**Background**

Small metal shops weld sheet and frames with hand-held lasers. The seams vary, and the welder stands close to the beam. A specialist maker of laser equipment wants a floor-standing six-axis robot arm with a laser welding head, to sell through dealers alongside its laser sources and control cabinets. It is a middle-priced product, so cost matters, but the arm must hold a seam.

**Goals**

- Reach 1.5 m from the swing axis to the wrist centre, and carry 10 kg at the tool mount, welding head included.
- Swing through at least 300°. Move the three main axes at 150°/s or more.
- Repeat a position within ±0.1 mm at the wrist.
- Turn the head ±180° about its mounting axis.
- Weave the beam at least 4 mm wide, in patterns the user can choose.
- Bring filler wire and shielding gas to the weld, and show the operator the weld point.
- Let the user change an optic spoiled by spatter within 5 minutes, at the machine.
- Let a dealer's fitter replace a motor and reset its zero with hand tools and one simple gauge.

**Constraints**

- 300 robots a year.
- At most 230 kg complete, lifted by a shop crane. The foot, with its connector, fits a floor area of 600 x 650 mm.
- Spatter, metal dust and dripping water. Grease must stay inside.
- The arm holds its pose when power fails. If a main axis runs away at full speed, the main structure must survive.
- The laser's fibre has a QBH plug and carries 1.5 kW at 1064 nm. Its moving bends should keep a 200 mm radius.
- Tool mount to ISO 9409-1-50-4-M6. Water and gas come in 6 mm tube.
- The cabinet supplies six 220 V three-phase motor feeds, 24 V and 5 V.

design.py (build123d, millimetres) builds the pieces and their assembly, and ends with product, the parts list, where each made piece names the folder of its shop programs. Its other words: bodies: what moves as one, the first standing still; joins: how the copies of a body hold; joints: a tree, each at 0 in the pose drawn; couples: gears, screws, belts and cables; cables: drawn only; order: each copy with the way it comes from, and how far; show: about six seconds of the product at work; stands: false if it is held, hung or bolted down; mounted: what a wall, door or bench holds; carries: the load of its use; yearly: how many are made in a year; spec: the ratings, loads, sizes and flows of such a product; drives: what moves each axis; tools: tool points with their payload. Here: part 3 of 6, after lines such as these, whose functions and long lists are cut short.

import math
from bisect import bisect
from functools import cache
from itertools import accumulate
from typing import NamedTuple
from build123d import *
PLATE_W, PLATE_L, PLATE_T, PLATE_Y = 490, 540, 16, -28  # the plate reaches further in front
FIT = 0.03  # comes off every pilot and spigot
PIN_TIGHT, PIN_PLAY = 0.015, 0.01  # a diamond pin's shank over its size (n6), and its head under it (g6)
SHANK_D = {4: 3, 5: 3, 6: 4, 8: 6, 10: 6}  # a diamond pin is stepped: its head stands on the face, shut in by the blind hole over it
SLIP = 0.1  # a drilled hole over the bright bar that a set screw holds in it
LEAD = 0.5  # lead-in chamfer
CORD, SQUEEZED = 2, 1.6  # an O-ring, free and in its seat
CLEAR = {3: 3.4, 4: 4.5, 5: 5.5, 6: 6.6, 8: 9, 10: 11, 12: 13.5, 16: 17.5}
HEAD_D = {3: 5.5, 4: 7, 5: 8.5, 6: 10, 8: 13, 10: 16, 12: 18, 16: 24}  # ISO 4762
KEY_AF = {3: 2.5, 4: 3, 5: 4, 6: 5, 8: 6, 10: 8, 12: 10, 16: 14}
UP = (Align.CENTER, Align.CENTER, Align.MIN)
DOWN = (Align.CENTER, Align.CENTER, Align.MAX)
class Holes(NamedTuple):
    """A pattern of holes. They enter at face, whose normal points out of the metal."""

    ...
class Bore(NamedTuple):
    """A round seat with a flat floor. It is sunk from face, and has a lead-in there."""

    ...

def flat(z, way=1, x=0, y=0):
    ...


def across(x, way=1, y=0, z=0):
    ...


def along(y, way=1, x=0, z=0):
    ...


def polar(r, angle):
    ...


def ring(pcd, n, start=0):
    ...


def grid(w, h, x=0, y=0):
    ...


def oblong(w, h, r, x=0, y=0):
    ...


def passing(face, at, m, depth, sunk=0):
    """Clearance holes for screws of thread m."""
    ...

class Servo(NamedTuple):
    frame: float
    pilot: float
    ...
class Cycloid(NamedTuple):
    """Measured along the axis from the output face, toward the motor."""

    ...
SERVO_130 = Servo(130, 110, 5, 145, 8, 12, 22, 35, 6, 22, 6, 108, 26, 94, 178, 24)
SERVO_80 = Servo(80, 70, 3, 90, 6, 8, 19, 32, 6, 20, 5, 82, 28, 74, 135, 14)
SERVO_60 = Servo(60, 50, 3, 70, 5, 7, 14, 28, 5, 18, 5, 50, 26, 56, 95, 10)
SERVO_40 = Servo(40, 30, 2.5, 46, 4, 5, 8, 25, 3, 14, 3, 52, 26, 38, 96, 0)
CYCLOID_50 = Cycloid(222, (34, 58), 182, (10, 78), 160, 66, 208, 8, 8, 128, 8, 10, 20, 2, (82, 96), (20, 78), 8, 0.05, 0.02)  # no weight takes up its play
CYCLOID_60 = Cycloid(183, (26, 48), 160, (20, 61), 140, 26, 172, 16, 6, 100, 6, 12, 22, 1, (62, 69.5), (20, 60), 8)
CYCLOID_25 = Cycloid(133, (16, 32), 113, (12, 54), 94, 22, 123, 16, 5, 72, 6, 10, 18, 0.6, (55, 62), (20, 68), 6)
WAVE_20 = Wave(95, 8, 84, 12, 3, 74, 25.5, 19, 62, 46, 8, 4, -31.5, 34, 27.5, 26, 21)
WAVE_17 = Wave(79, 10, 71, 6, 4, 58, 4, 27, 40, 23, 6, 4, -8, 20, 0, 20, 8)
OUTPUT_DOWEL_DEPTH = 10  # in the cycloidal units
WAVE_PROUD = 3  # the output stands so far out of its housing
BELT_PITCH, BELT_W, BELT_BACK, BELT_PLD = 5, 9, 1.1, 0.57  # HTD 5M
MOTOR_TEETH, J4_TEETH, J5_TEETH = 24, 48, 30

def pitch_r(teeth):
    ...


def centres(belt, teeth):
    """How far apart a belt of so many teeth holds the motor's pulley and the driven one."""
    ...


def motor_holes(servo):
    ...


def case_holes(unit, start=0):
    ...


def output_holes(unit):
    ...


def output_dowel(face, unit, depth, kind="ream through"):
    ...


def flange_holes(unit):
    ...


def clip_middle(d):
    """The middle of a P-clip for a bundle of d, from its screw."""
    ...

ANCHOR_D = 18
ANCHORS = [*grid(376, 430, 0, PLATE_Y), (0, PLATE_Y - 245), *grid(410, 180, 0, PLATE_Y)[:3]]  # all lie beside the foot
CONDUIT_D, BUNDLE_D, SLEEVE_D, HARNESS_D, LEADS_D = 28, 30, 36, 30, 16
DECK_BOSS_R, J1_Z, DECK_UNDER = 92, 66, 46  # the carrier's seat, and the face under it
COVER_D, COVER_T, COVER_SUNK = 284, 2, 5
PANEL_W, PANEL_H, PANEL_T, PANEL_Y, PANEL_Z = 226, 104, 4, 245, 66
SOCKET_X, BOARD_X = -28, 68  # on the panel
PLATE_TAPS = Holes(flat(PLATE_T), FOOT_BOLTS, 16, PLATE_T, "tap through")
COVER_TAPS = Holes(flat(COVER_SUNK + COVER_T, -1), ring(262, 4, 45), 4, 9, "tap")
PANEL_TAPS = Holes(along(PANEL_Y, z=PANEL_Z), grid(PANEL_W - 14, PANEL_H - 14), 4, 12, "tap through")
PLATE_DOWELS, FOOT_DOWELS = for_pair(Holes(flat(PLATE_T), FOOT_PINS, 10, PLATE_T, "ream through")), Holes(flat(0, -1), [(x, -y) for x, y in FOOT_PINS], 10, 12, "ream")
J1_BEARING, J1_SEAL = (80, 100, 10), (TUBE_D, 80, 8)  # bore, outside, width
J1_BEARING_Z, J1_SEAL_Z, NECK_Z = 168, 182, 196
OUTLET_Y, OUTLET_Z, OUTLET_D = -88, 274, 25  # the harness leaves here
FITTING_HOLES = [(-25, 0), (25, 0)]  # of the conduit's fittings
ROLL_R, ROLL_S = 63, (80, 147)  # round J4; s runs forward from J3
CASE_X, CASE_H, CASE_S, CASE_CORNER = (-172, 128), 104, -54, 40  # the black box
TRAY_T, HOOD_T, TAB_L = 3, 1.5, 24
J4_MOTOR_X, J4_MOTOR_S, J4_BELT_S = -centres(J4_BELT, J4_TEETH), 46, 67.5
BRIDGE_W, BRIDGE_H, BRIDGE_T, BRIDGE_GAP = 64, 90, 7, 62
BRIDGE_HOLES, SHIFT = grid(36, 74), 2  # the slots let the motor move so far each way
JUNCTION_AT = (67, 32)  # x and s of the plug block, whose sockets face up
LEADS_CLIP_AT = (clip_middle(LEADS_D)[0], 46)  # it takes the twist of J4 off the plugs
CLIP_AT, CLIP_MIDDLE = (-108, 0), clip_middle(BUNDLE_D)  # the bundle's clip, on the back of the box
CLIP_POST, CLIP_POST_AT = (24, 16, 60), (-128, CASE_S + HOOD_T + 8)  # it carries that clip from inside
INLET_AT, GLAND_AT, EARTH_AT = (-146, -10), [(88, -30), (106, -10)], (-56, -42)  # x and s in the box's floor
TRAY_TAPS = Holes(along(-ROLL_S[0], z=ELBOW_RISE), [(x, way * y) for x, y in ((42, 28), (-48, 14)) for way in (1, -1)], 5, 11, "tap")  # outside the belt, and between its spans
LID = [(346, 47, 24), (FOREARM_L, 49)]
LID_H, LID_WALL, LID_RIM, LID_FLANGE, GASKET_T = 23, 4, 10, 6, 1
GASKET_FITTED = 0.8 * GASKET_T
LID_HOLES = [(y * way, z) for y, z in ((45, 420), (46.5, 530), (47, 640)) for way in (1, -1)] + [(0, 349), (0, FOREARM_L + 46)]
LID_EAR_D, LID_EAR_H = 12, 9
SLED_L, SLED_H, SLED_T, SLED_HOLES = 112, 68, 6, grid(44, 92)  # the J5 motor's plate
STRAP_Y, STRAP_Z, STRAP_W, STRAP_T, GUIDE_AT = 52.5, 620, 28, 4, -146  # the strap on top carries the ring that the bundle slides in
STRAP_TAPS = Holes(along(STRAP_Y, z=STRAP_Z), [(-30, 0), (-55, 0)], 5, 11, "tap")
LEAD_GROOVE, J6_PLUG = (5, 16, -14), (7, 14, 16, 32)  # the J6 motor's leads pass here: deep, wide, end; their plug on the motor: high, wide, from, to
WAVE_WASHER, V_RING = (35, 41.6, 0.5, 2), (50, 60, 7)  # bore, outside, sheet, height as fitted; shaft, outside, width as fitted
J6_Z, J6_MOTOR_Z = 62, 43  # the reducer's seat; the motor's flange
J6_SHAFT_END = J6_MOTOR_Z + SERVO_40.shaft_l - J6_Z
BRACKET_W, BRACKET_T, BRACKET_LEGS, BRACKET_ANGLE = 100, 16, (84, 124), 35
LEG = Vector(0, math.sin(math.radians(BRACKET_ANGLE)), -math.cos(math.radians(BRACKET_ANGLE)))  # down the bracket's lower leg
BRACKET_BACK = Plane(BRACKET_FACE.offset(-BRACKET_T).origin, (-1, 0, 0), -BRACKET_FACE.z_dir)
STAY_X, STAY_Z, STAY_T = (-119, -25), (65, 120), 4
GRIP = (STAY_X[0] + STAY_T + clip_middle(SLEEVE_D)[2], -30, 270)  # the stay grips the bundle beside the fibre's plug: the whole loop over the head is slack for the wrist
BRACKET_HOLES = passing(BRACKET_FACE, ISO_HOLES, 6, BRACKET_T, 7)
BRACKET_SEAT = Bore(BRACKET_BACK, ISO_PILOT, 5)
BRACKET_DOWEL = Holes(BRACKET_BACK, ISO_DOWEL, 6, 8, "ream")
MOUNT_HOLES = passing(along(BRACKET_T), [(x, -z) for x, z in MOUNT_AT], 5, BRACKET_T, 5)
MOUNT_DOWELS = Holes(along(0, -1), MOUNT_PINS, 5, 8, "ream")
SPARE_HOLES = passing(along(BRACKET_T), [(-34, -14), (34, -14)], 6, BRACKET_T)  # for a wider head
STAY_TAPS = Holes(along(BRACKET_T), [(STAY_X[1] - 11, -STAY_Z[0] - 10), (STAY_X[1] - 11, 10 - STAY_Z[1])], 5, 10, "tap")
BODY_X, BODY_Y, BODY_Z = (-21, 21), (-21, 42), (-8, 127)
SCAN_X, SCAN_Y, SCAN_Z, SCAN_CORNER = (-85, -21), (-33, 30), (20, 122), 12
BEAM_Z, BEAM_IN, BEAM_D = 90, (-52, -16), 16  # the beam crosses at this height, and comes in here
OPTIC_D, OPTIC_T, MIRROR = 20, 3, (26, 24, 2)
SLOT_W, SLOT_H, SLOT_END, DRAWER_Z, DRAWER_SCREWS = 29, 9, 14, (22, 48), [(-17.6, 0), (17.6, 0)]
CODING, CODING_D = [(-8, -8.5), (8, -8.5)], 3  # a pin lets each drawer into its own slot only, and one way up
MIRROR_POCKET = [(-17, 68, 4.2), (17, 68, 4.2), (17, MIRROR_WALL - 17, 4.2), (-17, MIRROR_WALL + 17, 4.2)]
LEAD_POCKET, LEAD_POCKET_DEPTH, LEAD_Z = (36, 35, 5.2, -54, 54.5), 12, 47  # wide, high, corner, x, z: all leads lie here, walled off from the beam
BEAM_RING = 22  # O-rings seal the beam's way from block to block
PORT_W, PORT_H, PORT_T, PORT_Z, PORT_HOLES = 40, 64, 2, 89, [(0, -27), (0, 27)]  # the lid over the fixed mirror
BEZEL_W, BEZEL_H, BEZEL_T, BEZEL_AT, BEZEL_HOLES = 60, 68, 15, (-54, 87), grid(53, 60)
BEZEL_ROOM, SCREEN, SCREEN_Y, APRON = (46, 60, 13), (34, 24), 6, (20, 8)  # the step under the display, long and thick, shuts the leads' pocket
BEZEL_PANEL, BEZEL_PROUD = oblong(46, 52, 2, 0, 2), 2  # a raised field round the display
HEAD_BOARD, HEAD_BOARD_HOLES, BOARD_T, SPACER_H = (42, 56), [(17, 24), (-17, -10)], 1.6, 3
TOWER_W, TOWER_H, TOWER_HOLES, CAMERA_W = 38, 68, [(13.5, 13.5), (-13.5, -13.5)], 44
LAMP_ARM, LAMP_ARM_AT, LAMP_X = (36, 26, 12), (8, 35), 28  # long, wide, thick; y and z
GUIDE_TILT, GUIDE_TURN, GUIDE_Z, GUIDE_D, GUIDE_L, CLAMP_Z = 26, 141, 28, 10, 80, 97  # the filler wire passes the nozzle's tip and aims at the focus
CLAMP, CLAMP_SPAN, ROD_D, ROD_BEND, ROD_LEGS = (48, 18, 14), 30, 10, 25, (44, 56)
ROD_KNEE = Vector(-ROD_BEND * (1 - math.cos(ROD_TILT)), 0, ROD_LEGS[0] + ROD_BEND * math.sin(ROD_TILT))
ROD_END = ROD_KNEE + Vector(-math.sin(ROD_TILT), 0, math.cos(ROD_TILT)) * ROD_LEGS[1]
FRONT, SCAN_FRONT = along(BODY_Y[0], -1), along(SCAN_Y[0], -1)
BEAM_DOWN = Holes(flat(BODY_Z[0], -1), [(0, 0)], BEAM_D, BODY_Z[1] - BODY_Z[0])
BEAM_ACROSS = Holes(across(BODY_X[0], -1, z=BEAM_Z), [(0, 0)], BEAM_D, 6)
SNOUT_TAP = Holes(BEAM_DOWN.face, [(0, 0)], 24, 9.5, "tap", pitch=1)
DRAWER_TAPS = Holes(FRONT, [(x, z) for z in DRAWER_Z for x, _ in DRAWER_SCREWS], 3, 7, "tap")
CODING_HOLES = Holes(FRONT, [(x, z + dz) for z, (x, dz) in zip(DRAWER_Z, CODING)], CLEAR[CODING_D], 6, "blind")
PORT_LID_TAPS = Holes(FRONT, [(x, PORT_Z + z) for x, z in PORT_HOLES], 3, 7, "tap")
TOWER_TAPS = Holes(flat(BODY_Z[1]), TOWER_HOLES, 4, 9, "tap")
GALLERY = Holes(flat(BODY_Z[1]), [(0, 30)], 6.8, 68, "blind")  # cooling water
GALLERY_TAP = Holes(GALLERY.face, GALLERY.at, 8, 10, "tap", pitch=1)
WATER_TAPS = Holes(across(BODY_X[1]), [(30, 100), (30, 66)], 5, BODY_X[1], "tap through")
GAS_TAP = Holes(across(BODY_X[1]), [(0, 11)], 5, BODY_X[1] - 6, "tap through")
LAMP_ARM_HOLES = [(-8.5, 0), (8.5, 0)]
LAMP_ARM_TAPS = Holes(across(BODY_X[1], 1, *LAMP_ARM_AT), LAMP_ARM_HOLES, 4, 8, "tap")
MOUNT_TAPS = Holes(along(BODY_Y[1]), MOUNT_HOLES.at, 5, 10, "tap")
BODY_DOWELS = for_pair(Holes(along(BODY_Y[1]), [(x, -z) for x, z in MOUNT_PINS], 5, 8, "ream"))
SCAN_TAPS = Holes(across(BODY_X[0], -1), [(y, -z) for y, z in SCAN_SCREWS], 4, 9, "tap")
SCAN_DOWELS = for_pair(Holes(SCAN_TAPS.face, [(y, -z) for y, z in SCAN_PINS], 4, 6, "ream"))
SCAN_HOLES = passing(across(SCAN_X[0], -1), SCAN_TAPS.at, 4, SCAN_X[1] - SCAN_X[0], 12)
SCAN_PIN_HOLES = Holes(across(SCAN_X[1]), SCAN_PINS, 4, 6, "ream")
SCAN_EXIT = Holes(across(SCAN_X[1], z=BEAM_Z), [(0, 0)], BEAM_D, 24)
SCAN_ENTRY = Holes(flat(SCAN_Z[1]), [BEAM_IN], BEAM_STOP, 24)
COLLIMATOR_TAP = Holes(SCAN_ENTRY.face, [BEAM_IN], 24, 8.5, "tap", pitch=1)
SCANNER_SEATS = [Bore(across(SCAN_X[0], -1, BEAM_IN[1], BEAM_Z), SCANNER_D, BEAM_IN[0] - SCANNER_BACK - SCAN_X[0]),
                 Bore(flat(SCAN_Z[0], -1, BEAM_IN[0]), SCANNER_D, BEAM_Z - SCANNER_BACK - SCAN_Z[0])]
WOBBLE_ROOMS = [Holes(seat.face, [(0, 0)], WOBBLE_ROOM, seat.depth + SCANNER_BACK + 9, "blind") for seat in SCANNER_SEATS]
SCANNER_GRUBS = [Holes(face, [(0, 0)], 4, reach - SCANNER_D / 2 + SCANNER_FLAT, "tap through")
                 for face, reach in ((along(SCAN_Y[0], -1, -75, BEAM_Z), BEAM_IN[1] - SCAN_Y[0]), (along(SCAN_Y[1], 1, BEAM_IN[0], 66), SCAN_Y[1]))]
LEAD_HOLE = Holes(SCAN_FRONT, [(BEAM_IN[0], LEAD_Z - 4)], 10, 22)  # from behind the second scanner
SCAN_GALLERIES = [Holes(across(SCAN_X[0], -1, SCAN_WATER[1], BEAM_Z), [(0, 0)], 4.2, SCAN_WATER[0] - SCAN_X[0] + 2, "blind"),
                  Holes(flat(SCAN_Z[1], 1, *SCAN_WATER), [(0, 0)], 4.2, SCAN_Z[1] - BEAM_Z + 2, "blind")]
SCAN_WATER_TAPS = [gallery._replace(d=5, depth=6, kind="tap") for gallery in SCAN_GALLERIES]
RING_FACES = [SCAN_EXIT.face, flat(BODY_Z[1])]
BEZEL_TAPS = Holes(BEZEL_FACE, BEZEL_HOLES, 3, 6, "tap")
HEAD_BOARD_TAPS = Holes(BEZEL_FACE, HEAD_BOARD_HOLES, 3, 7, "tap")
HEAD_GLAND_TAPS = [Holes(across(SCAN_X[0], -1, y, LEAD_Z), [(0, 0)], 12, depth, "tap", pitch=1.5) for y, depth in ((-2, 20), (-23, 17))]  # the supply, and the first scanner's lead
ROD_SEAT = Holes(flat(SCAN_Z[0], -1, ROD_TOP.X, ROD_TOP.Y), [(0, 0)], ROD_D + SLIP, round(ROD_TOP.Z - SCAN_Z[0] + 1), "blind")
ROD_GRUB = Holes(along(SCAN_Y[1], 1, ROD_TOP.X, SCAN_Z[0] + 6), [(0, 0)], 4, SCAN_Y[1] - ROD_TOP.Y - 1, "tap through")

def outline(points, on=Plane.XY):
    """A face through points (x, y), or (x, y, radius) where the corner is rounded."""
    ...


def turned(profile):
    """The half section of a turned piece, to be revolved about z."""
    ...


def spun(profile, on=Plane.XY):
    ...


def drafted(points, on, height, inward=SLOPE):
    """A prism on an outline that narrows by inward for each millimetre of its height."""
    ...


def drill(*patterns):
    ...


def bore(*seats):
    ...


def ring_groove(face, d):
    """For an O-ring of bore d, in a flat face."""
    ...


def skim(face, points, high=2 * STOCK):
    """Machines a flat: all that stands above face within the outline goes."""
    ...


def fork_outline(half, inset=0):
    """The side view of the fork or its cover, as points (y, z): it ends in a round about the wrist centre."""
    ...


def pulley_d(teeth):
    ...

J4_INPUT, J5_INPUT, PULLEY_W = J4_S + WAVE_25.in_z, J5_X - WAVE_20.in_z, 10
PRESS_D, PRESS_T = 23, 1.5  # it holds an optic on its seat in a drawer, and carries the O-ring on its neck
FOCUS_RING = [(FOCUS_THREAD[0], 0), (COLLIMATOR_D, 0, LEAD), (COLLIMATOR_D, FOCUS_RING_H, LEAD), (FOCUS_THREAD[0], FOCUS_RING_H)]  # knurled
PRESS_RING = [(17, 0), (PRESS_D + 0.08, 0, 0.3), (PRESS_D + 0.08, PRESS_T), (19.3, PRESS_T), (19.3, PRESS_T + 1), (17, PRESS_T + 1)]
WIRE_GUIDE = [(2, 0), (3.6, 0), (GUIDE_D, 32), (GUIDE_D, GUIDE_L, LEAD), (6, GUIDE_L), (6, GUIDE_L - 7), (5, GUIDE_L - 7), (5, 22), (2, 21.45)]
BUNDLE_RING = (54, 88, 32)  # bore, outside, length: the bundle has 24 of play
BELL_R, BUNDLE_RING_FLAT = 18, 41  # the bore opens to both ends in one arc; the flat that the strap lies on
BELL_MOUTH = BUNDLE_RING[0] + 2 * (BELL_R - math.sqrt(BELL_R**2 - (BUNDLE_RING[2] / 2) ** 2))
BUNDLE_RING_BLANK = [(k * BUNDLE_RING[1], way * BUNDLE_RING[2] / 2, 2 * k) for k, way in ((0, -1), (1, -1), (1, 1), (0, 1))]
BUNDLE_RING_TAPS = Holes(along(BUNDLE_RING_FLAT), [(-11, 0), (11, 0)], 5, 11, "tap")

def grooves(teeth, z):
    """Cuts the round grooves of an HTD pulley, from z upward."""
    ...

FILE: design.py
def make_focus_ring():
    with BuildPart() as nut:
        revolve(turned(FOCUS_RING), Axis.Z)
    return nut.part


def make_press_ring():
    with BuildPart() as press:
        revolve(turned(PRESS_RING), Axis.Z)
    return press.part


def make_bundle_ring():
    with BuildPart() as eye:
        revolve(turned(BUNDLE_RING_BLANK), Axis.Z)
        with BuildSketch(Plane.XZ):
            Rectangle(BELL_MOUTH / 2, BUNDLE_RING[2], align=(Align.MIN, Align.CENTER))
            with Locations((BUNDLE_RING[0] / 2 + BELL_R, 0)):
                Circle(BELL_R, mode=Mode.SUBTRACT)
        revolve(axis=Axis.Z, mode=Mode.SUBTRACT)
        skim(BUNDLE_RING_TAPS.face, grid(*BUNDLE_RING[:2]))
        drill(BUNDLE_RING_TAPS)
    return eye.part


def make_wire_guide():
    with BuildPart() as guide:
        revolve(turned(WIRE_GUIDE), Axis.Z)
    return guide.part


# ---------------------------------------------------------------- input gears: z = 0 at the motor's flange
class Pinion(NamedTuple):
    servo: Servo
    unit: Cycloid
    hub_d: float
    hub: tuple
    teeth: tuple  # from, to

    @property
    def relief(self):
        """The groove at the end of the bore: it is deeper than the keyway, which runs out into it."""
        return 2 * key_depth(self.servo) + 1

    @property
    def section(self):
        m, z, tip = self.unit.module, self.unit.teeth[0], self.teeth[1]
        stem = m * (z - 4)
        neck = [(self.hub_d, self.hub[1], 2), (stem, self.hub[1]), (stem, self.teeth[0])] if self.hub[1] < self.teeth[0] else [(self.hub_d, self.hub[1])]
        hole, floor = CLEAR[self.servo.end_m], self.servo.shaft_l
        return [(self.servo.shaft, self.hub[0], LEAD), (self.hub_d, self.hub[0], LEAD), *neck, (m * (z + 2), self.teeth[0]), (m * (z + 2), tip, LEAD),
                (hole, tip), (hole, floor), (self.relief, floor), (self.relief, floor - CHIP_ROOM), (self.servo.shaft, floor - CHIP_ROOM)]


PINION_J1 = Pinion(SERVO_130, CYCLOID_50, 34, (8, 37), (37, 54))
PINION_J2 = Pinion(SERVO_130, CYCLOID_60, 36, (8, 39), (55.5, 66))
PINION_J3 = Pinion(SERVO_80, CYCLOID_25, 32, (5, 35), (51, 61))
CHIP_ROOM = 4  # the width of that groove


def gear_face(unit, teeth, backlash, on):
    """An involute gear of 20 degrees, with a tooth on +x."""
    module = unit.module
    r = module * teeth / 2
    base, root, tip = r * math.cos(math.radians(20)), r - 1.25 * module, r + module
    involute = lambda radius: math.degrees(math.tan(a := math.acos(min(base / radius, 1))) - a)
    half = lambda radius: math.degrees((math.pi / 2 - backlash) * module / (2 * r)) + involute(r) - involute(radius)
    low = max(base, root + 0.3 * module)
    foot = half(low) + math.degrees(0.22 * module / root)
    edges = []
    for k in range(teeth):
        middle = 360 * k / teeth
        flank = lambda way: [polar(radius, middle + way * half(radius)) for radius in (low, (low + tip) / 2, tip)]
        a, b = flank(-1), flank(1)
        edges += [Edge.make_line(polar(root, middle - foot), a[0]), Edge.make_three_point_arc(*a), Edge.make_line(a[2], b[2]), Edge.make_three_point_arc(*b[::-1]),
                  Edge.make_line(b[0], polar(root, middle + foot)), Edge.make_line(polar(root, middle + foot), polar(root, middle + 360 / teeth - foot))]
    return on * Face(Wire(edges))


def key_depth(servo):
    """From the axis to the floor of the hub's keyway."""
    return servo.shaft / 2 + {3: 1.4, 5: 2.3, 6: 2.8}[servo.key]


def keyway(servo, z0, z1):
    extrude(outline(grid(key_depth(servo), servo.key, key_depth(servo) / 2), flat(z0)), z1 - z0, mode=Mode.SUBTRACT)


def input_gear(pinion):
    z0, z1 = pinion.teeth
    with BuildPart() as gear:
        revolve(turned(pinion.section), Axis.Z)
        gaps = outline(grid(60, 60), flat(z0)) - gear_face(pinion.unit, pinion.unit.teeth[0], pinion.unit.backlash, flat(z0))
        extrude(gaps, z1 - z0, dir=(0, 0, 1), mode=Mode.SUBTRACT)
        keyway(pinion.servo, pinion.hub[0], pinion.servo.shaft_l - CHIP_ROOM)
    return gear.part


def make_base_pinion():
    return input_gear(PINION_J1)


def make_shoulder_input_gear():
    return input_gear(PINION_J2)


def make_elbow_input_gear():
    return input_gear(PINION_J3)


# ---------------------------------------------------------------- sheet pieces
class Flap(NamedTuple):
    """A flange bent up square from the edge a to b of a sheet, whose outline runs anticlockwise."""

    a: tuple
    b: tuple
    leg: list  # its outline: along the edge from a, and up from the end of the bend
    holes: tuple = ()  # along, up, diameter, and a thread if it is tapped


def leg(a, b, length):
    return [(0, 0), (math.dist(a, b), 0), (math.dist(a, b), length, 2), (0, length, 2)]


def flap_plane(flap, t):
    """The outer face of a flap's leg; the bend's inner radius is one thickness."""
    way = (Vector(*flap.b) - Vector(*flap.a)).normalized()
    out = Vector(way.Y, -way.X)
    return Plane(Vector(*flap.a) + out * 2 * t + Vector(0, 0, 2 * t), way, out)


def fold(flap, t):
    face = flap_plane(flap, t)
    strip = Face(Wire.make_polygon([(*flap.a, 0), (*flap.b, 0), (*flap.b, t), (*flap.a, t)]))
    add(Solid.revolve(strip, 90, Axis((*flap.a, 2 * t), -face.x_dir)))
    extrude(outline(flap.leg, face), -t)
    drill(*(Holes(face, [hole[:2]], hole[2], t) for hole in flap.holes))


def slots(at, d, turn, face, t):
    with BuildSketch(face) as cuts:
        with Locations(*at):
            SlotCenterToCenter(2 * SHIFT, d, rotation=turn)
    extrude(cuts.sketch, t, both=True, mode=Mode.SUBTRACT)


def winged(length, high, before, after):
    """A leg that reaches past both ends of its bend, to close a corner."""
    return [(0, 0), (length, 0), (length + after, 0), (length + after, high), (-before, high), (-before, 0)]


CASE_HALF, CASE_DEEP, SEAM_GAP = CASE_H / 2, ROLL_S[0] - CASE_S, 0.5  # a bead of sealant closes the box's seams
TAB_HOLE, TAB_SCREWS, HOOD_M = 14, 30, 3
TRAY_X = [CASE_X[0] + HOOD_T + 2 * TRAY_T, CASE_X[1] - HOOD_T - 2 * TRAY_T]
TRAY_Y = [HOOD_T + SEAM_GAP - CASE_HALF, CASE_HALF - 2 * TRAY_T]  # y points down
TAB_Y, WING = (TRAY_Y[0] + 1, TRAY_Y[1] - SEAM_GAP), 2 * TRAY_T - SEAM_GAP
FLOOR_L, FLOOR_W = CASE_DEEP - HOOD_T - SEAM_GAP - 2 * TRAY_T, TRAY_X[1] - TRAY_X[0]
TRAY = [(TRAY_X[0], TRAY_Y[0]), (TRAY_X[1], TRAY_Y[0]), (TRAY_X[1], TRAY_Y[1]), (TRAY_X[0], TRAY_Y[1])]


def on_floor(x, s):
    return TRAY_X[1] - x, ROLL_S[0] - 2 * TRAY_T - s


JUNCTION_HOLES = [(0, 18), (0, -36)]  # x and s: a driver reaches them from below, beside the barrel
CLIP_POST_HOLES = [(-6, 0), (6, 0)]
TAB_LEG = leg((0, TAB_Y[0]), (0, TAB_Y[1]), TAB_L)
TRAY_FLAPS = [Flap((TRAY_X[1], TAB_Y[0]), (TRAY_X[1], TAB_Y[1]), TAB_LEG, tuple((y - TAB_Y[0], TAB_HOLE, HOOD_M, "tap") for y in (-TAB_SCREWS, TAB_SCREWS))),
              Flap((TRAY_X[0], TAB_Y[1]), (TRAY_X[0], TAB_Y[0]), TAB_LEG, tuple((TAB_Y[1] - y, TAB_HOLE, HOOD_M, "tap") for y in (-TAB_SCREWS, TAB_SCREWS))),
              Flap(TRAY[2], TRAY[3], [*winged(FLOOR_W, FLOOR_L, WING, WING)[:4], (CASE_CORNER + 0.6 - WING, FLOOR_L), (-WING, FLOOR_L - CASE_CORNER - 0.6), (-WING, 0)],
                   ((*on_floor(*INLET_AT), OUTLET_D), (*on_floor(*EARTH_AT), CLEAR[5]), *((*on_floor(INLET_AT[0], INLET_AT[1] + s), CLEAR[5]) for s, _ in FITTING_HOLES),
                    *((*on_floor(*at), 12.4) for at in GLAND_AT), *((*on_floor(JUNCTION_AT[0] + x, JUNCTION_AT[1] + s), CLEAR[4]) for x, s in JUNCTION_HOLES),
                    *((*on_floor(CLIP_POST_AT[0] + x, CLIP_POST_AT[1]), CLEAR[4]) for x, _ in CLIP_POST_HOLES), (*on_floor(*LEADS_CLIP_AT), 6, "tap")))]
TRAY_HOLES = [Holes(flat(TRAY_T), [(0, 0)], 56, TRAY_T), passing(flat(TRAY_T), TRAY_TAPS.at, 5, TRAY_T)]
TRAY_SLOTS = [(J4_MOTOR_X + x, y) for x, y in BRIDGE_HOLES]

HOOD_X, HOOD_S = (CASE_X[0] + 2 * HOOD_T, CASE_X[1] - 2 * HOOD_T), (CASE_S + 2 * HOOD_T, ROLL_S[0])  # it lies on its top: y is s, z points down
HOOD = [(HOOD_X[0], HOOD_S[0]), (HOOD_X[1] - CASE_CORNER, HOOD_S[0]), (HOOD_X[1], HOOD_S[0] + CASE_CORNER), (HOOD_X[1], HOOD_S[1]), (HOOD_X[0], HOOD_S[1])]
HOOD_LEG, HOOD_RELIEF, HOOD_SCREW_S = CASE_H - 2 * HOOD_T, 0.5, ROLL_S[0] - 2 * TRAY_T - TAB_HOLE
HOOD_SCREW_V = [CASE_HALF - 2 * HOOD_T + way * TAB_SCREWS for way in (1, -1)]


def hood_flap(k, holes=()):
    before, a, b, after = (Vector(*HOOD[(k + i) % len(HOOD)]) for i in (-1, 0, 1, 2))
    wings = [HOOD_RELIEF + HOOD_T * math.tan(math.radians((b - a).get_angle(other)) / 2) - 0.15 for other in (a - before, after - b)]
    step = (b - a).normalized() * HOOD_RELIEF
    a, b = tuple(a + step)[:2], tuple(b - step)[:2]
    wings = [HOOD_RELIEF if end[1] > HOOD_S[1] - 1 else wing for end, wing in zip((a, b), wings)]  # the front is open
    return Flap(a, b, winged(math.dist(a, b), HOOD_LEG, *wings), tuple((math.dist(a, at), *rest) for at, *rest in holes))


HOOD_FLAPS = [hood_flap(1), hood_flap(2, [((HOOD_X[1], HOOD_SCREW_S), v, CLEAR[HOOD_M]) for v in HOOD_SCREW_V]),
              hood_flap(4, [((HOOD_X[0], HOOD_SCREW_S), v, CLEAR[HOOD_M]) for v in HOOD_SCREW_V]),
              hood_flap(0, [((CLIP_AT[0] + CLIP_MIDDLE[0], HOOD_S[0]), CASE_HALF - 2 * HOOD_T - CLIP_AT[1], CLEAR[6])])]

SOCKET_CUT, SOCKET_HOLES = (112, 36), grid(130, 32, SOCKET_X)  # size 24 B housing
BATTERY_BOARD, BATTERY_BOARD_Y, BATTERY_BOARD_HOLES, CELL_SPACER = (44, 32), -18, [(-17, 11), (17, 11)], 5
CELL_SOCKETS, BACKUP_SOCKET = [(6, 8), (-6, 8)], (12, -9)
CELL_D, CELL_L, CELL_PITCH, CELL_AT, CELL_HOLES = 14.5, 25, 19, (BOARD_X, 17.5), [(-18, 0), (18, 0)]
PANEL_HOLES = passing(flat(PANEL_T), PANEL_TAPS.at, 4, PANEL_T)
PANEL_OWN_TAPS = [Holes(flat(PANEL_T), SOCKET_HOLES, 4, PANEL_T, "tap through"),
                  Holes(flat(PANEL_T, 1, BOARD_X, BATTERY_BOARD_Y), BATTERY_BOARD_HOLES, 3, PANEL_T, "tap through"),
                  Holes(flat(PANEL_T, 1, *CELL_AT), CELL_HOLES, 3, PANEL_T, "tap through")]
COVER_HOLES = passing(flat(COVER_T), COVER_TAPS.at, 4, COVER_T)
SLED_MOTOR_TAPS = Holes(flat(SLED_T), motor_holes(SERVO_60), 5, SLED_T, "tap through")
SLED_PILOT = Bore(flat(0, -1), SERVO_60.pilot, SLED_T)
PORT_LID_HOLES = passing(flat(PORT_T), PORT_HOLES, 3, PORT_T)
PORT_WINDOW = oblong(34, 42, 4.2)
STRAP = [(x, y, 4) for x, y in ((-20, STRAP_W / 2), (GUIDE_AT - 20, STRAP_W / 2), (GUIDE_AT - 20, -STRAP_W / 2), (-20, -STRAP_W / 2))]
STRAP_HOLES, STRAP_RING_HOLES = passing(flat(STRAP_T), STRAP_TAPS.at, 5, STRAP_T), passing(flat(STRAP_T, 1, GUIDE_AT), BUNDLE_RING_TAPS.at, 5, STRAP_T)
STAY = [(STAY_X[0] + 2 * STAY_T, STAY_Z[1]), (STAY_X[0] + 2 * STAY_T, STAY_Z[0]), (STAY_X[1], STAY_Z[0], 6), (STAY_X[1], STAY_Z[1], 6)]  # its arm is bent forward
STAY_CLIP = (STAY_Z[1] - GRIP[2], BODY_Y[1] + BRACKET_T - STAY_T - GRIP[1] + clip_middle(SLEEVE_D)[0])  # along the bend, and out from it
STAY_ARM = [(0, 0), (STAY_Z[1] - STAY_Z[0], 0), (STAY_Z[1] - STAY_Z[0], 26, 10), *((STAY_CLIP[0] + u, STAY_CLIP[1] + v, 10) for u, v in ((-12, 22), (-12, -12))), (0, 4)]
STAY_FLAP, STAY_HOLES = Flap(STAY[0], STAY[1], STAY_ARM, ((*STAY_CLIP, 6, "tap"),)), passing(flat(0, -1), STAY_TAPS.at, 5, STAY_T)


def make_floor_plate():
    with BuildPart() as plate:
        extrude(outline(oblong(PLATE_W, PLATE_L, 3, 0, PLATE_Y)), PLATE_T)
        drill(Holes(flat(PLATE_T), ANCHORS, ANCHOR_D, PLATE_T), PLATE_TAPS, *PLATE_DOWELS)
    return plate.part


def make_bottom_cover():
    with BuildPart() as cover:
        Cylinder(COVER_D / 2, COVER_T, align=UP)
        drill(COVER_HOLES)
    return cover.part


def make_connector_panel():
    with BuildPart() as panel:
        extrude(outline(oblong(PANEL_W, PANEL_H, 5)), PANEL_T)
        extrude(outline(oblong(*SOCKET_CUT, 2, SOCKET_X)), PANEL_T, mode=Mode.SUBTRACT)
        drill(PANEL_HOLES, *PANEL_OWN_TAPS)
    return panel.part


def make_box_tray():
    with BuildPart() as tray:
        extrude(outline(TRAY), TRAY_T)
        for flap in TRAY_FLAPS:
            fold(flap, TRAY_T)
        drill(*TRAY_HOLES)
        slots(TRAY_SLOTS, CLEAR[5], 0, flat(0), TRAY_T)
    return tray.part


def make_box_hood():
    with BuildPart() as hood:
        extrude(outline(HOOD), HOOD_T)
        for flap in HOOD_FLAPS:
            fold(flap, HOOD_T)
    return hood.part

def make_bundle_strap():
    with BuildPart() as strap:
        extrude(outline(STRAP), STRAP_T)
        drill(STRAP_HOLES, STRAP_RING_HOLES)
    return strap.part


def make_bundle_stay():
    with BuildPart() as stay:
        extrude(outline(STAY), STAY_T)
        fold(STAY_FLAP, STAY_T)
        drill(STAY_HOLES)
    return stay.part


def make_cover_gasket():
    with BuildPart() as gasket:
        extrude(outline(fork_outline(LID, -0.5)), GASKET_T)
        with Locations(*LID_HOLES):
            Cylinder(LID_EAR_D / 2, GASKET_T, align=UP)
        extrude(outline(fork_outline(LID, LID_RIM - 1)), GASKET_T, mode=Mode.SUBTRACT)
        drill(Holes(flat(GASKET_T), LID_HOLES, CLEAR[4], GASKET_T))
    return gasket.part


def make_motor_sled():
    with BuildPart() as sled:
        extrude(outline(oblong(SLED_H, SLED_L, 6)), SLED_T)
        bore(SLED_PILOT)
        slots(SLED_HOLES, CLEAR[5], 90, flat(0), SLED_T)
        drill(SLED_MOTOR_TAPS)
    return sled.part


def make_mirror_lid():
    with BuildPart() as lid:
        extrude(outline(oblong(PORT_W, PORT_H, 2)), PORT_T)
        drill(PORT_LID_HOLES)
    return lid.part


def make_lid_gasket():
    with BuildPart() as gasket:
        extrude(outline(oblong(PORT_W, PORT_H, 2)), GASKET_T)
        extrude(outline(PORT_WINDOW), GASKET_T, mode=Mode.SUBTRACT)
        drill(PORT_LID_HOLES)
    return gasket.part


def make_drawer_gasket():
    with BuildPart() as gasket:
        extrude(outline(DRAWER_FACE), GASKET_T)
        extrude(outline(oblong(SLOT_W, SLOT_H, 4.2)), GASKET_T, mode=Mode.SUBTRACT)
        drill(DRAWER_GASKET_HOLES)
    return gasket.part


def make_battery_board():
    with BuildPart() as board:
        Box(*BATTERY_BOARD, BOARD_T, align=UP)
        drill(Holes(flat(BOARD_T), BATTERY_BOARD_HOLES, 3.2, BOARD_T))
    return board.part


def make_head_board():
    with BuildPart() as board:
        Box(*HEAD_BOARD, BOARD_T, align=UP)
        drill(Holes(flat(BOARD_T), HEAD_BOARD_HOLES, 3.2, BOARD_T))
    return board.part


# ---------------------------------------------------------------- milled pieces
CLIP_POST_TAPS = [Holes(flat(0, -1), CLIP_POST_HOLES, 4, 11, "tap"),
                  Holes(along(CLIP_POST[1] / 2, 1, CLIP_AT[0] + CLIP_MIDDLE[0] - CLIP_POST_AT[0], CASE_HALF - TRAY_T + CLIP_AT[1]), [(0, 0)], 6, CLIP_POST[1], "tap through")]
BRIDGE_L = ROLL_S[0] - TRAY_T - J4_MOTOR_S
BRIDGE_PILOT = Bore(flat(0, -1), SERVO_60.pilot, BRIDGE_T)
BRIDGE_MOTOR_TAPS = Holes(flat(0, -1), motor_holes(SERVO_60), 5, BRIDGE_T, "tap through")
BRIDGE_TAPS = Holes(flat(BRIDGE_L), BRIDGE_HOLES, 5, 11, "tap")
DRAWER_FACE, DRAWER_T, DRAWER_BACK, OPTIC_Z = oblong(41, 20, 2, 0, -2), 3, FRONT.offset(GASKET_FITTED), -1.2
DRAWER_L, DRAWER_TOP = SLOT_END - 1 - DRAWER_BACK.origin.Y, flat(SLOT_H / 2 - 0.1)
DRAWER_SEATS = [Bore(DRAWER_TOP, PRESS_D, DRAWER_TOP.origin.Z - OPTIC_Z - OPTIC_T, 0), Bore(DRAWER_TOP, OPTIC_D + 0.1, DRAWER_TOP.origin.Z - OPTIC_Z, 0)]
DRAWER_BEAM = Holes(DRAWER_TOP, [(0, 0)], BEAM_D, SLOT_H)
DRAWER_FRONT = DRAWER_BACK.offset(DRAWER_T)
DRAWER_HOLES, KNOB_TAP = passing(DRAWER_FRONT, DRAWER_SCREWS, 3, DRAWER_T), Holes(DRAWER_FRONT, [(0, 0)], 4, 7, "tap")
DRAWER_PINS, DRAWER_GASKET_HOLES = Holes(DRAWER_FRONT, CODING, CODING_D, DRAWER_T, "ream through"), passing(flat(GASKET_T), DRAWER_SCREWS + CODING, 3, GASKET_T)
BEZEL_OUTLINE = oblong(BEZEL_W, BEZEL_H + APRON[0], 3, 0, -APRON[0] / 2)
BEZEL_SCREW_HOLES = passing(flat(BEZEL_T), BEZEL_HOLES, 3, BEZEL_T)
TOWER_BORE, TOWER_SCREW_HOLES = Holes(flat(TOWER_H), [(0, 0)], OPTIC_D, TOWER_H), passing(flat(TOWER_H), TOWER_HOLES, 4, TOWER_H, 26)
CAMERA_TAP = Holes(flat(TOWER_H), [(0, 0)], 25, 7, "tap", pitch=1)
LAMP_SCREW_HOLES = passing(across(LAMP_ARM[0]), LAMP_ARM_HOLES, 4, LAMP_ARM[0], 13)
LAMP_TAP = Holes(flat(LAMP_ARM[2] / 2), [(LAMP_X, 0)], 6, LAMP_ARM[2], "tap through")
CLAMP_SEATS = [Holes(flat(CLAMP[2] / 2), [(0, y)], d + SLIP, CLAMP[2]) for y, d in ((0, GUIDE_D), (CLAMP_SPAN, ROD_D))]
CLAMP_TAPS = Holes(across(CLAMP[1] / 2), [(0, 0), (CLAMP_SPAN, 0)], 4, CLAMP[1] / 2 - 1, "tap through")


def block(x, y, z):
    with Locations((x[0], y[0], z[0])):
        Box(x[1] - x[0], y[1] - y[0], z[1] - z[0], align=Align.MIN)


def pocket(face, points, depth):
    extrude(outline(points, face), -depth, mode=Mode.SUBTRACT)


def make_clip_post():
    with BuildPart() as post:
        Box(*CLIP_POST, align=UP)
        drill(*CLIP_POST_TAPS)
    return post.part


def make_motor_bridge():
    with BuildPart() as bridge:
        extrude(outline(oblong(BRIDGE_W, BRIDGE_H, 3)), BRIDGE_L)
        pocket(flat(BRIDGE_L), grid(2 * BRIDGE_W, BRIDGE_GAP), BRIDGE_L - BRIDGE_T)
        bore(BRIDGE_PILOT)
        drill(BRIDGE_MOTOR_TAPS, BRIDGE_TAPS)
    return bridge.part


def bracket_outline():
    toe, back = LEG * BRACKET_LEGS[0], BRACKET_BACK.z_dir * BRACKET_T
    return [(0, BRACKET_LEGS[1], 1), (0, 0), (toe.Y, toe.Z, 1), ((toe + back).Y, (toe + back).Z, 3),
            (BRACKET_T, BRACKET_T * math.tan(math.radians(BRACKET_ANGLE / 2)), 12), (BRACKET_T, BRACKET_LEGS[1], 3)]


def make_head_bracket():
    with BuildPart() as bracket:
        extrude(outline(bracket_outline(), across(0)), BRACKET_W / 2, both=True)
        bore(BRACKET_SEAT)
        drill(BRACKET_HOLES, BRACKET_DOWEL, MOUNT_HOLES, MOUNT_DOWELS, SPARE_HOLES, STAY_TAPS)
    return bracket.part


def make_head_body():
    with BuildPart() as head:
        block(BODY_X, BODY_Y, BODY_Z)
        pocket(FRONT, MIRROR_POCKET, SLOT_END - BODY_Y[0])
        for z in DRAWER_Z:
            pocket(FRONT, oblong(SLOT_W, SLOT_H, 4.2, 0, z), SLOT_END - BODY_Y[0])
            add(drafted(oblong(SLOT_W + 4 * LEAD, SLOT_H + 4 * LEAD, 4.2 + 2 * LEAD, 0, z), FRONT.offset(LEAD), -2 * LEAD, 1), mode=Mode.SUBTRACT)  # leads the O-ring in
        drill(BEAM_DOWN, BEAM_ACROSS, SNOUT_TAP, DRAWER_TAPS, PORT_LID_TAPS, TOWER_TAPS, GALLERY, GALLERY_TAP, WATER_TAPS, GAS_TAP)
        drill(LAMP_ARM_TAPS, MOUNT_TAPS, *BODY_DOWELS, SCAN_TAPS, *SCAN_DOWELS, CODING_HOLES)
        ring_groove(RING_FACES[1], BEAM_RING)
    return head.part


SCAN_OUTLINE = [(SCAN_X[0] + SCAN_CORNER, SCAN_Z[0]), (SCAN_X[1], SCAN_Z[0]), (SCAN_X[1], SCAN_Z[1]), (SCAN_X[0], SCAN_Z[1], 2), (SCAN_X[0], SCAN_Z[0] + 1.5 * SCAN_CORNER, 2)]


def make_scanner_housing():
    with BuildPart() as housing:
        extrude(outline(SCAN_OUTLINE, SCAN_FRONT), SCAN_Y[0] - SCAN_Y[1])
        pocket(SCAN_FRONT, oblong(*LEAD_POCKET), LEAD_POCKET_DEPTH)
        bore(*SCANNER_SEATS)
        drill(SCAN_HOLES, SCAN_PIN_HOLES, *WOBBLE_ROOMS, SCAN_EXIT, SCAN_ENTRY, COLLIMATOR_TAP, *SCANNER_GRUBS, *SCAN_GALLERIES, *SCAN_WATER_TAPS)
        drill(BEZEL_TAPS, HEAD_BOARD_TAPS, *HEAD_GLAND_TAPS, LEAD_HOLE, ROD_SEAT, ROD_GRUB)
        ring_groove(RING_FACES[0], BEAM_RING)
    return housing.part


def make_display_bezel():
    with BuildPart() as bezel:
        extrude(outline(BEZEL_OUTLINE), BEZEL_T)
        skim(flat(APRON[1]), grid(2 * BEZEL_W, BEZEL_H, 0, -BEZEL_H), BEZEL_T)
        extrude(outline(BEZEL_PANEL, flat(BEZEL_T)), BEZEL_PROUD)
        pocket(flat(0, -1), oblong(*BEZEL_ROOM[:2], 4.2), BEZEL_ROOM[2])
        pocket(flat(BEZEL_T + BEZEL_PROUD), oblong(*SCREEN, 2.2, 0, SCREEN_Y), BEZEL_T)
        drill(BEZEL_SCREW_HOLES)
    return bezel.part


def make_optic_drawer():
    with BuildPart() as drawer:
        extrude(outline(DRAWER_FACE, DRAWER_BACK), DRAWER_T)
        extrude(outline(oblong(SLOT_W - 0.2, SLOT_H - 0.2, 4.2), DRAWER_BACK), -DRAWER_L)
        bore(*DRAWER_SEATS)
        drill(DRAWER_BEAM, DRAWER_HOLES, DRAWER_PINS, KNOB_TAP)
    return drawer.part


def make_camera_tower():
    with BuildPart() as tower:
        extrude(outline(oblong(TOWER_W, TOWER_W, 2)), TOWER_H)
        drill(TOWER_BORE, CAMERA_TAP, TOWER_SCREW_HOLES)
    return tower.part


def make_lamp_arm():
    length, wide, thick = LAMP_ARM
    with BuildPart() as arm:
        block((0, length), (-wide / 2, wide / 2), (-thick / 2, thick / 2))
        drill(LAMP_SCREW_HOLES, LAMP_TAP)
    return arm.part


def make_wire_clamp():
    with BuildPart() as clamp:
        extrude(outline(oblong(CLAMP[1], CLAMP[0], 3, 0, CLAMP_SPAN / 2)), CLAMP[2] / 2, both=True)
        drill(*CLAMP_SEATS, CLAMP_TAPS)
    return clamp.part


def make_guide_rod():
    with BuildPart() as rod:
        with BuildLine() as path:
            first = Line((0, 0, 0), (0, 0, ROD_LEGS[0]))
            TangentArc(first @ 1, ROD_KNEE, tangent=first % 1)
            Line(ROD_KNEE, ROD_END)
        with BuildSketch():
            Circle(ROD_D / 2)
        sweep(path=path.wire())
    return rod.part


# ---------------------------------------------------------------- bought parts
@cache
def make_screw(m, length):  # ISO 4762
    with BuildPart() as screw:
        revolve(turned([(0, -length), (m, -length, min(0.12 * m, 0.6)), (m, 0), (HEAD_D[m], 0), (HEAD_D[m], m, 0.08 * m), (0, m)]), Axis.Z)
        with BuildSketch(flat(m)):
            RegularPolygon(KEY_AF[m] / 2, 6, major_radius=False)
        extrude(amount=-0.55 * m, mode=Mode.SUBTRACT)
    return screw.part


@cache
def make_set_screw(length):  # ISO 4026, M4
    with BuildPart() as screw:
        revolve(turned([(0, -length), (4, -length, 0.7), (4, 0), (0, 0)]), Axis.Z)
        with BuildSketch():
            RegularPolygon(1, 6, major_radius=False)
        extrude(amount=-2, mode=Mode.SUBTRACT)
    return screw.part


@cache
def make_nut(m):  # ISO 4032, and the glands' locknut
    flats, high = {5: (8, 4.7), 12: (17, 5)}[m]
    with BuildPart() as nut:
        with BuildSketch():
            RegularPolygon(flats / 2, 6, major_radius=False)
            Circle(m / 2, mode=Mode.SUBTRACT)
        extrude(amount=high)
    return nut.part


@cache
def make_dowel(d, length):  # ISO 2338
    return spun([(0, 0), (d, 0, 0.1 * d), (d, length, 0.1 * d), (0, length)])


@cache
def make_diamond_pin(d, high, shank):
    """The head keeps two lands and is relieved along x: it sets the angle, and leaves the distance from the pilot or the round dowel free."""
    thin, land = SHANK_D[d] + PIN_TIGHT, d / 3
    with BuildPart() as pin:
        add(spun([(0, -shank), (thin, -shank, LEAD), (thin, 0), (d - PIN_PLAY, 0), (d - PIN_PLAY, high, LEAD), (0, high)]))
        for way in (1, -1):
            flanks = [(land / 2, d / 2), (0.45 * d, 0), (land / 2, -d / 2), (land / 2, -d), (d, -d), (d, d), (land / 2, d)]
            extrude(outline([(way * x, y) for x, y in flanks]), high, mode=Mode.SUBTRACT)
    return pin.part


@cache
def make_o_ring(d, cord=CORD):
    return Solid.make_torus((d + cord) / 2, cord / 2)


@cache
def make_sleeve(inside, outside, length):
    return spun([(inside, 0), (outside, 0), (outside, length), (inside, length)])


def motor_face(servo, z):
    """The section of a servo motor: square, with a channel for each flange screw and two flutes on each side."""
    with BuildSketch(flat(z)) as shape:
        Rectangle(servo.frame, servo.frame)
        with Locations(*motor_holes(servo)):
            Circle(HEAD_D[servo.m] / 2 + 0.8, mode=Mode.SUBTRACT)
        with PolarLocations(servo.pcd / 2 + servo.frame / 2, 4, 45):
            Rectangle(servo.frame, servo.frame, mode=Mode.SUBTRACT)
        if servo.frame > 100:
            with PolarLocations(servo.frame / 2, 4):
                with Locations((0, -22), (0, 22)):
                    Rectangle(4, 7, mode=Mode.SUBTRACT)
    return shape.sketch


def plug_ends(servo):
    """Where the power lead and the encoder lead leave a motor; both point along +y."""
    return [(0, servo.frame / 2 + 1.2 * servo.plug_d, -servo.stator_l - servo.brake_l / 2), (0, servo.cap_d / 2 + 1.2 * servo.plug_d, (-servo.length - servo.stator_l - servo.brake_l) / 2)]


def plug(servo, k):
    if servo.plug_d:
        x, y, z = plug_ends(servo)[k]
        d, length = servo.plug_d * (0.9, 0.8)[k], 1.2 * servo.plug_d
        add(spun([(0, -length - 4), (0.8 * d, -length - 4), (0.8 * d, -0.7 * length), (d, -0.7 * length), (d, -0.3 * length), (0.7 * d, 0), (0, 0)], along(y, x=x, z=z)))


def flat_plug(inset=0, mode=Mode.ADD):
    """The flat plug on the side of the J6 motor or, inset, the socket that it sits on."""
    high, wide, start, end = J6_PLUG
    side = across(-SERVO_40.frame / 2, -1, z=(start + end) / 2 - J6_MOTOR_Z)
    extrude(outline(oblong(wide - 2 * inset, end - start - 2 * inset, 1), side), high - 2 * inset, mode=mode)


def make_wrist_motor_plug():
    with BuildPart() as cap:
        flat_plug()
        flat_plug(2, Mode.SUBTRACT)
    return cap.part


@cache
def make_motor(servo):
    """Flange and stator. The flange's face is z = 0, and the shaft points up."""
    with BuildPart() as motor:
        with BuildSketch():
            Rectangle(servo.frame, servo.frame)
            Circle(servo.pcd / 2 + HEAD_D[servo.m] * 0.7, mode=Mode.INTERSECT)
        extrude(amount=-servo.flange_t)
        extrude(motor_face(servo, -servo.stator_l), servo.stator_l - servo.flange_t)
        add(spun([(0, 0), (servo.pilot - FIT, 0), (servo.pilot - FIT, servo.pilot_l, LEAD), (0, servo.pilot_l)]))
        Cylinder(servo.shaft / 2 + 0.1, 3 * servo.length, mode=Mode.SUBTRACT)
        with Locations((0, 0, -servo.stator_l)):
            Cylinder(0.26 * servo.frame, servo.stator_l - servo.flange_t - 3, align=UP, mode=Mode.SUBTRACT)
        drill(passing(flat(0), motor_holes(servo), servo.m, servo.flange_t - 0.4))
        if not servo.plug_d:
            flat_plug(2)
    return motor.part


@cache
def make_motor_brake(servo):
    with BuildPart() as brake:
        extrude(motor_face(servo, -servo.stator_l), -servo.brake_l)
        chamfer(brake.faces().sort_by(Axis.Z)[-1].outer_wire().edges(), 0.4)
        Cylinder(servo.shaft / 2 + 0.1, 3 * servo.length, mode=Mode.SUBTRACT)
        plug(servo, 0)
    return brake.part


@cache
def make_motor_encoder(servo):
    top = -servo.stator_l - servo.brake_l
    with BuildPart() as encoder:
        revolve(turned([(0, -servo.length), (servo.cap_d, -servo.length, 0.03 * servo.cap_d), (servo.cap_d, top), (servo.shaft + 0.2, top), (servo.shaft + 0.2, top - 11), (0, top - 11)]), Axis.Z)
        plug(servo, 1)
    return encoder.part


def key_seat(servo):
    """The key's underside: it lies along z, and points along +x."""
    return Plane((key_depth(servo) - 0.3 - servo.key, 0, servo.shaft_l - CHIP_ROOM - 0.5 - servo.key_l / 2), (0, 0, 1), (1, 0, 0))


@cache
def make_key(servo):  # DIN 6885 A
    with BuildPart() as key:
        with BuildSketch():
            SlotOverall(servo.key_l, servo.key)
        extrude(amount=servo.key)
    return key.part


@cache
def make_rotor(servo):
    d, core, low = servo.shaft - 0.02, 0.52 * servo.frame - 1, -servo.stator_l - servo.brake_l - 10
    with BuildPart() as rotor:
        revolve(turned([(0, low), (d, low), (d, 0.3 - servo.stator_l), (core, 0.3 - servo.stator_l), (core, -servo.flange_t - 3.3), (d, -servo.flange_t - 3.3),
                        (d, servo.shaft_l, LEAD), (0, servo.shaft_l)]), Axis.Z)
        add(key_seat(servo).location * make_key(servo), mode=Mode.SUBTRACT)
        drill(shaft_tap(servo))
    return rotor.part


def shaft_tap(servo):
    return Holes(flat(servo.shaft_l), [(0, 0)], servo.end_m, 3 * servo.end_m, "tap")


def cycloid_taps(unit):
    return Holes(flat(0, -1), output_holes(unit), unit.out_m, unit.out_depth, "tap")


def crank_at(unit):
    return ring(unit.module * sum(unit.teeth), 2)


def carrier_d(unit):
    return 150 if unit is CYCLOID_50 else unit.hub_d - FIT


@cache
def make_cycloid_case(unit):
    (f0, f1), (b0, b1), d, inside = unit.flange, unit.body, unit.body_d - FIT, carrier_d(unit) + 0.6
    lower = [(inside, b0), (d, b0, 1), (d, f0)] if b0 < f0 else [(inside, f0)]
    with BuildPart() as case:
        revolve(turned([*lower, (unit.flange_d, f0, 1), (unit.flange_d, f1, LEAD), (d, f1), (d, b1, 1 if unit is CYCLOID_50 else 0.3), (inside, b1)]), Axis.Z)
        drill(passing(flat(f1), case_holes(unit), unit.case_m, f1 - f0))
    return case.part


@cache
def make_cycloid_carrier(unit):
    d, top = carrier_d(unit), unit.body[1]
    hub = [(unit.hub_d - FIT, unit.body[0] - 0.5), (d, unit.body[0] - 0.5)] * (unit is CYCLOID_50)
    inside = [(J1_BEARING[0] + 0.6, top), (J1_BEARING[0] + 0.6, 41.7), (unit.bore, 41.7)] if hub else [(unit.bore, top)]
    with BuildPart() as carrier:
        revolve(turned([(unit.bore, 0), (unit.hub_d - FIT, 0, 1), *hub, (d, top), *inside]), Axis.Z)
        add(spun([(unit.bore + 8, 0), (unit.bore + 13.4, 0), (unit.bore + 13.4, SQUEEZED), (unit.bore + 8, SQUEEZED)]), mode=Mode.SUBTRACT)
        drill(cycloid_taps(unit), output_dowel(flat(0, -1), unit, OUTPUT_DOWEL_DEPTH, "ream"))
        if not hub:
            drill(Holes(flat(top), crank_at(unit), 16.1, 40, "blind"))
    return carrier.part


@cache
def make_crank_gear(unit):
    with BuildPart() as crank:
        extrude(gear_face(unit, unit.teeth[1], unit.own_backlash, flat(unit.gear[0])), unit.gear[1] - unit.gear[0], dir=(0, 0, 1))
        with Locations((0, 0, unit.gear[0])):
            Cylinder(8, unit.gear[0] - unit.body[1] + 39.7, align=DOWN)
    return crank.part


def make_centre_gear():
    unit, d, seat = CYCLOID_50, J1_BEARING[0], J1_BEARING_Z - J1_Z
    with BuildPart() as gear:
        extrude(gear_face(unit, unit.teeth[1], unit.own_backlash, flat(unit.gear[0])), unit.gear[1] - unit.gear[0], dir=(0, 0, 1))
        Cylinder(d / 2 - 1, 300, mode=Mode.SUBTRACT)
        revolve(turned([(unit.bore, 42), (d, 42), (d, unit.gear[1]), (d + 6, unit.gear[1]), (d + 6, seat), (d, seat), (d, seat + J1_BEARING[2], LEAD), (unit.bore, seat + J1_BEARING[2])]), Axis.Z)
    return gear.part


def wave_taps(unit):
    """In the output, in the input end, and in the flange of the J5 unit."""
    return (Holes(flat(unit.out_z), output_holes(unit), unit.out_m, 8, "tap"), Holes(flat(unit.in_z, -1), ring(unit.in_pcd, 6), 3, 6, "tap"),
            Holes(flat(0, -1), flange_holes(unit), unit.m, unit.flange_t, "tap through"))


@cache
def make_wave_housing(unit):
    d, top, floor = unit.body_d - FIT, unit.out_z - WAVE_PROUD, unit.out_z - 17
    with BuildPart() as case:
        revolve(turned([(unit.shaft + 0.6, -unit.depth), (d, -unit.depth, 0.3 if unit is WAVE_17 else 0.8), (d, 0), (unit.flange_d, 0), (unit.flange_d, unit.flange_t, LEAD), (d, unit.flange_t), (d, top, 0.8),
                        (unit.out_d + 0.6, top), (unit.out_d + 0.6, floor), (unit.shaft + 0.6, floor)]), Axis.Z)
        drill(wave_taps(unit)[2] if unit is WAVE_20 else passing(flat(unit.flange_t), flange_holes(unit), unit.m, unit.flange_t))
    return case.part


@cache
def make_wave_output(unit):
    d, low, inside = unit.out_d - FIT, unit.out_z - 16.7, unit.shaft + 0.6 if unit.in_pcd else unit.bore + 2
    with BuildPart() as disc:
        revolve(turned([(inside, low), (d, low), (d, unit.out_z, LEAD), (inside, unit.out_z)]), Axis.Z)
        drill(wave_taps(unit)[0])
    return disc.part


@cache
def make_wave_generator(unit):
    top = unit.out_z - (1 if unit.in_pcd else 17)
    collar = [(unit.in_d - FIT, -unit.depth - 0.4), (unit.shaft, -unit.depth - 0.4)] if unit.in_pcd else []
    with BuildPart() as shaft:
        revolve(turned([(unit.bore, unit.in_z, LEAD), (unit.in_d - FIT, unit.in_z, LEAD), *collar, (unit.shaft - FIT * (not collar), top), (unit.bore, top)]), Axis.Z)
        if unit.in_pcd:
            drill(wave_taps(unit)[1]._replace(depth=5, kind="through"))
        else:  # a web lies on the end of the motor's shaft
            keyway(SERVO_40, unit.in_z, J6_SHAFT_END)
            add(spun([(CLEAR[3], J6_SHAFT_END), (unit.bore + 1, J6_SHAFT_END), (unit.bore + 1, top), (CLEAR[3], top)]))
    return shaft.part


PULLEY_HUB, PULLEY_RIM = 7, 1.2
PULLEY_Z = J4_BELT_S - J4_MOTOR_S - PULLEY_W / 2
PULLEY_GRUB = Holes(across(14, z=PULLEY_Z - PULLEY_RIM - PULLEY_HUB / 2), [(0, 0)], 4, 6, "tap through")


@cache
def make_motor_pulley():
    low, d = PULLEY_Z - PULLEY_RIM, pulley_d(MOTOR_TEETH)
    with BuildPart() as pulley:
        revolve(turned([(SERVO_60.shaft, low - PULLEY_HUB, LEAD), (28, low - PULLEY_HUB), (28, low), (42, low), (42, PULLEY_Z), (d, PULLEY_Z), (d, PULLEY_Z + PULLEY_W),
                        (42, PULLEY_Z + PULLEY_W), (42, PULLEY_Z + PULLEY_W + PULLEY_RIM), (SERVO_60.shaft, PULLEY_Z + PULLEY_W + PULLEY_RIM)]), Axis.Z)
        grooves(MOTOR_TEETH, PULLEY_Z)
        keyway(SERVO_60, 0, 40)
        drill(PULLEY_GRUB)
    return pulley.part


def make_belt(belt, teeth):
    """Round the motor's pulley at the origin and the driven one on +x."""
    r1, r2, c = pitch_r(MOTOR_TEETH) - BELT_PLD, pitch_r(teeth) - BELT_PLD, centres(belt, teeth)
    with BuildPart() as band:
        for grow, mode in ((BELT_PLD + BELT_BACK, Mode.ADD), (0, Mode.SUBTRACT)):
            a = math.degrees(math.asin((r2 - r1) / c)) + 90
            (x1, y1), (x2, y2) = polar(r1 + grow, a), polar(r2 + grow, a)
            with BuildSketch():
                with BuildLine():
                    Line((x1, y1), (c + x2, y2))
                    ThreePointArc((c + x2, y2), (c + r2 + grow, 0), (c + x2, -y2))
                    Line((c + x2, -y2), (x1, -y1))
                    ThreePointArc((x1, -y1), (-r1 - grow, 0), (x1, y1))
                make_face()
            extrude(amount=BELT_W / 2, both=True, mode=mode)
    return band.part


def make_bearing_ring(size, outer):
    d, od, w = size
    at = lambda share: d + share * (od - d)
    if outer:
        return spun([(at(0.7), 0), (od, 0, 0.3), (od, w, 0.3), (at(0.7), w), (at(0.7), 0.76 * w), (at(0.81), 0.76 * w), (at(0.81), 0.24 * w), (at(0.7), 0.24 * w)])
    return spun([(d, 0, 0.3), (at(0.3), 0), (at(0.3), 0.25 * w), (at(0.8), 0.25 * w), (at(0.8), 0.75 * w), (at(0.3), 0.75 * w), (at(0.3), w), (d, w, 0.3)])


def make_shaft_seal():
    d, od, w = J1_SEAL
    return spun([(d + 3.5, 0), (od, 0, 0.7), (od, w), (od - 5, w), (od - 5, 2.2), (d + 5, 2.2), (d + 5.5, w - 0.5), (d + 3.5, w - 0.5), (d - 0.2, w - 2.2), (d + 3.3, 2.2)])


def make_wave_washer():
    inside, outside, t, high = WAVE_WASHER
    waves = lambda d: Edge.make_spline([(*polar(d / 2, a), (high - t) / 2 * (1 + math.cos(math.radians(3 * a)))) for a in range(0, 360, 10)], periodic=True)
    with BuildPart() as washer:
        extrude(Face.make_surface_from_curves(waves(inside), waves(outside)), t, dir=(0, 0, 1))
    return washer.part

def make_v_ring():
    """It is stretched over its seat, and its lip, at the top, presses on the wrist."""
    d, od, w = V_RING
    return spun([(d - 1.1, 0), (od - 2, 0), (od - 2, 3.5), (d + 3, 4.2), (od, w - 0.2), (od - 1, w + 0.4), (d - 1.1, 5)])


FITTING_T, FITTING_L, FITTING_BEND = 5, 34, 34


def fitting_flange():
    extrude(outline(oblong(64, 36, 12)), FITTING_T)
    drill(Holes(flat(FITTING_T), [(0, 0)], OUTLET_D, FITTING_T), passing(flat(FITTING_T), FITTING_HOLES, 5, FITTING_T))


@cache
def make_conduit_fitting():
    with BuildPart() as fitting:
        fitting_flange()
        revolve(turned([(22, -4, 0.4), (OUTLET_D - 0.4, -4, 0.4), (OUTLET_D - 0.4, 0), (33, 0), (33, 12), (36, 12), (36, FITTING_L, 2), (CONDUIT_D + 0.5, FITTING_L),
                        (CONDUIT_D + 0.5, 16), (22, 16)]), Axis.Z)
    return fitting.part


@cache
def make_conduit_elbow():
    """It turns toward +y."""
    with BuildPart() as fitting:
        fitting_flange()
        with BuildSketch(flat(FITTING_T)):
            Circle(16)
            Circle(OUTLET_D / 2, mode=Mode.SUBTRACT)
        revolve(axis=Axis((0, FITTING_BEND, FITTING_T), (-1, 0, 0)), revolution_arc=90)
        add(spun([(OUTLET_D, 0), (36, 0), (36, 18, 2), (CONDUIT_D + 0.5, 18), (CONDUIT_D + 0.5, 2), (OUTLET_D, 2)], along(FITTING_BEND, z=FITTING_T + FITTING_BEND)))
    return fitting.part


@cache
def make_gland():  # M12 x 1.5
    with BuildPart() as gland:
        revolve(turned([(7, -8), (12, -8, 0.8), (12, 0), (13, 0), (13, 14), (10, 19), (7, 19)]), Axis.Z)
        with BuildSketch(flat(0), flat(8)):
            RegularPolygon(7.5, 6, major_radius=False)
            Circle(5, mode=Mode.SUBTRACT)
        extrude(amount=5)
    return gland.part


@cache
def make_p_clip(d):
    """Its legs lie on z = 0 with the hole at the origin; the bundle runs along y."""
    x, _, z = clip_middle(d)
    with BuildPart() as clip:
        with BuildSketch(Plane.XZ):
            with Locations((x, z)):
                Circle(z)
                Circle(d / 2, mode=Mode.SUBTRACT)
            with Locations((x, 0)):
                Rectangle(7.5 - x, 2, align=(Align.MIN, Align.MIN))
        extrude(amount=7.5, both=True)
        drill(passing(flat(2), [(0, 0)], 6, 2))
    return clip.part


LUG_T, LUG_MOUTH = 0.8, (17.8, 0, 2.45)


@cache
def make_ring_terminal():  # M5; the wire leaves along +x
    with BuildPart() as lug:
        with BuildSketch():
            Circle(4.75)
            Rectangle(9, 3.4, align=(Align.MIN, Align.CENTER))
            Circle(2.65, mode=Mode.SUBTRACT)
        extrude(amount=LUG_T)
        add(spun([(0, 7.3), (4.9, 7.3), (4.9, LUG_MOUTH[0]), (0, LUG_MOUTH[0])], across(0, z=LUG_MOUTH[2])))
    return lug.part
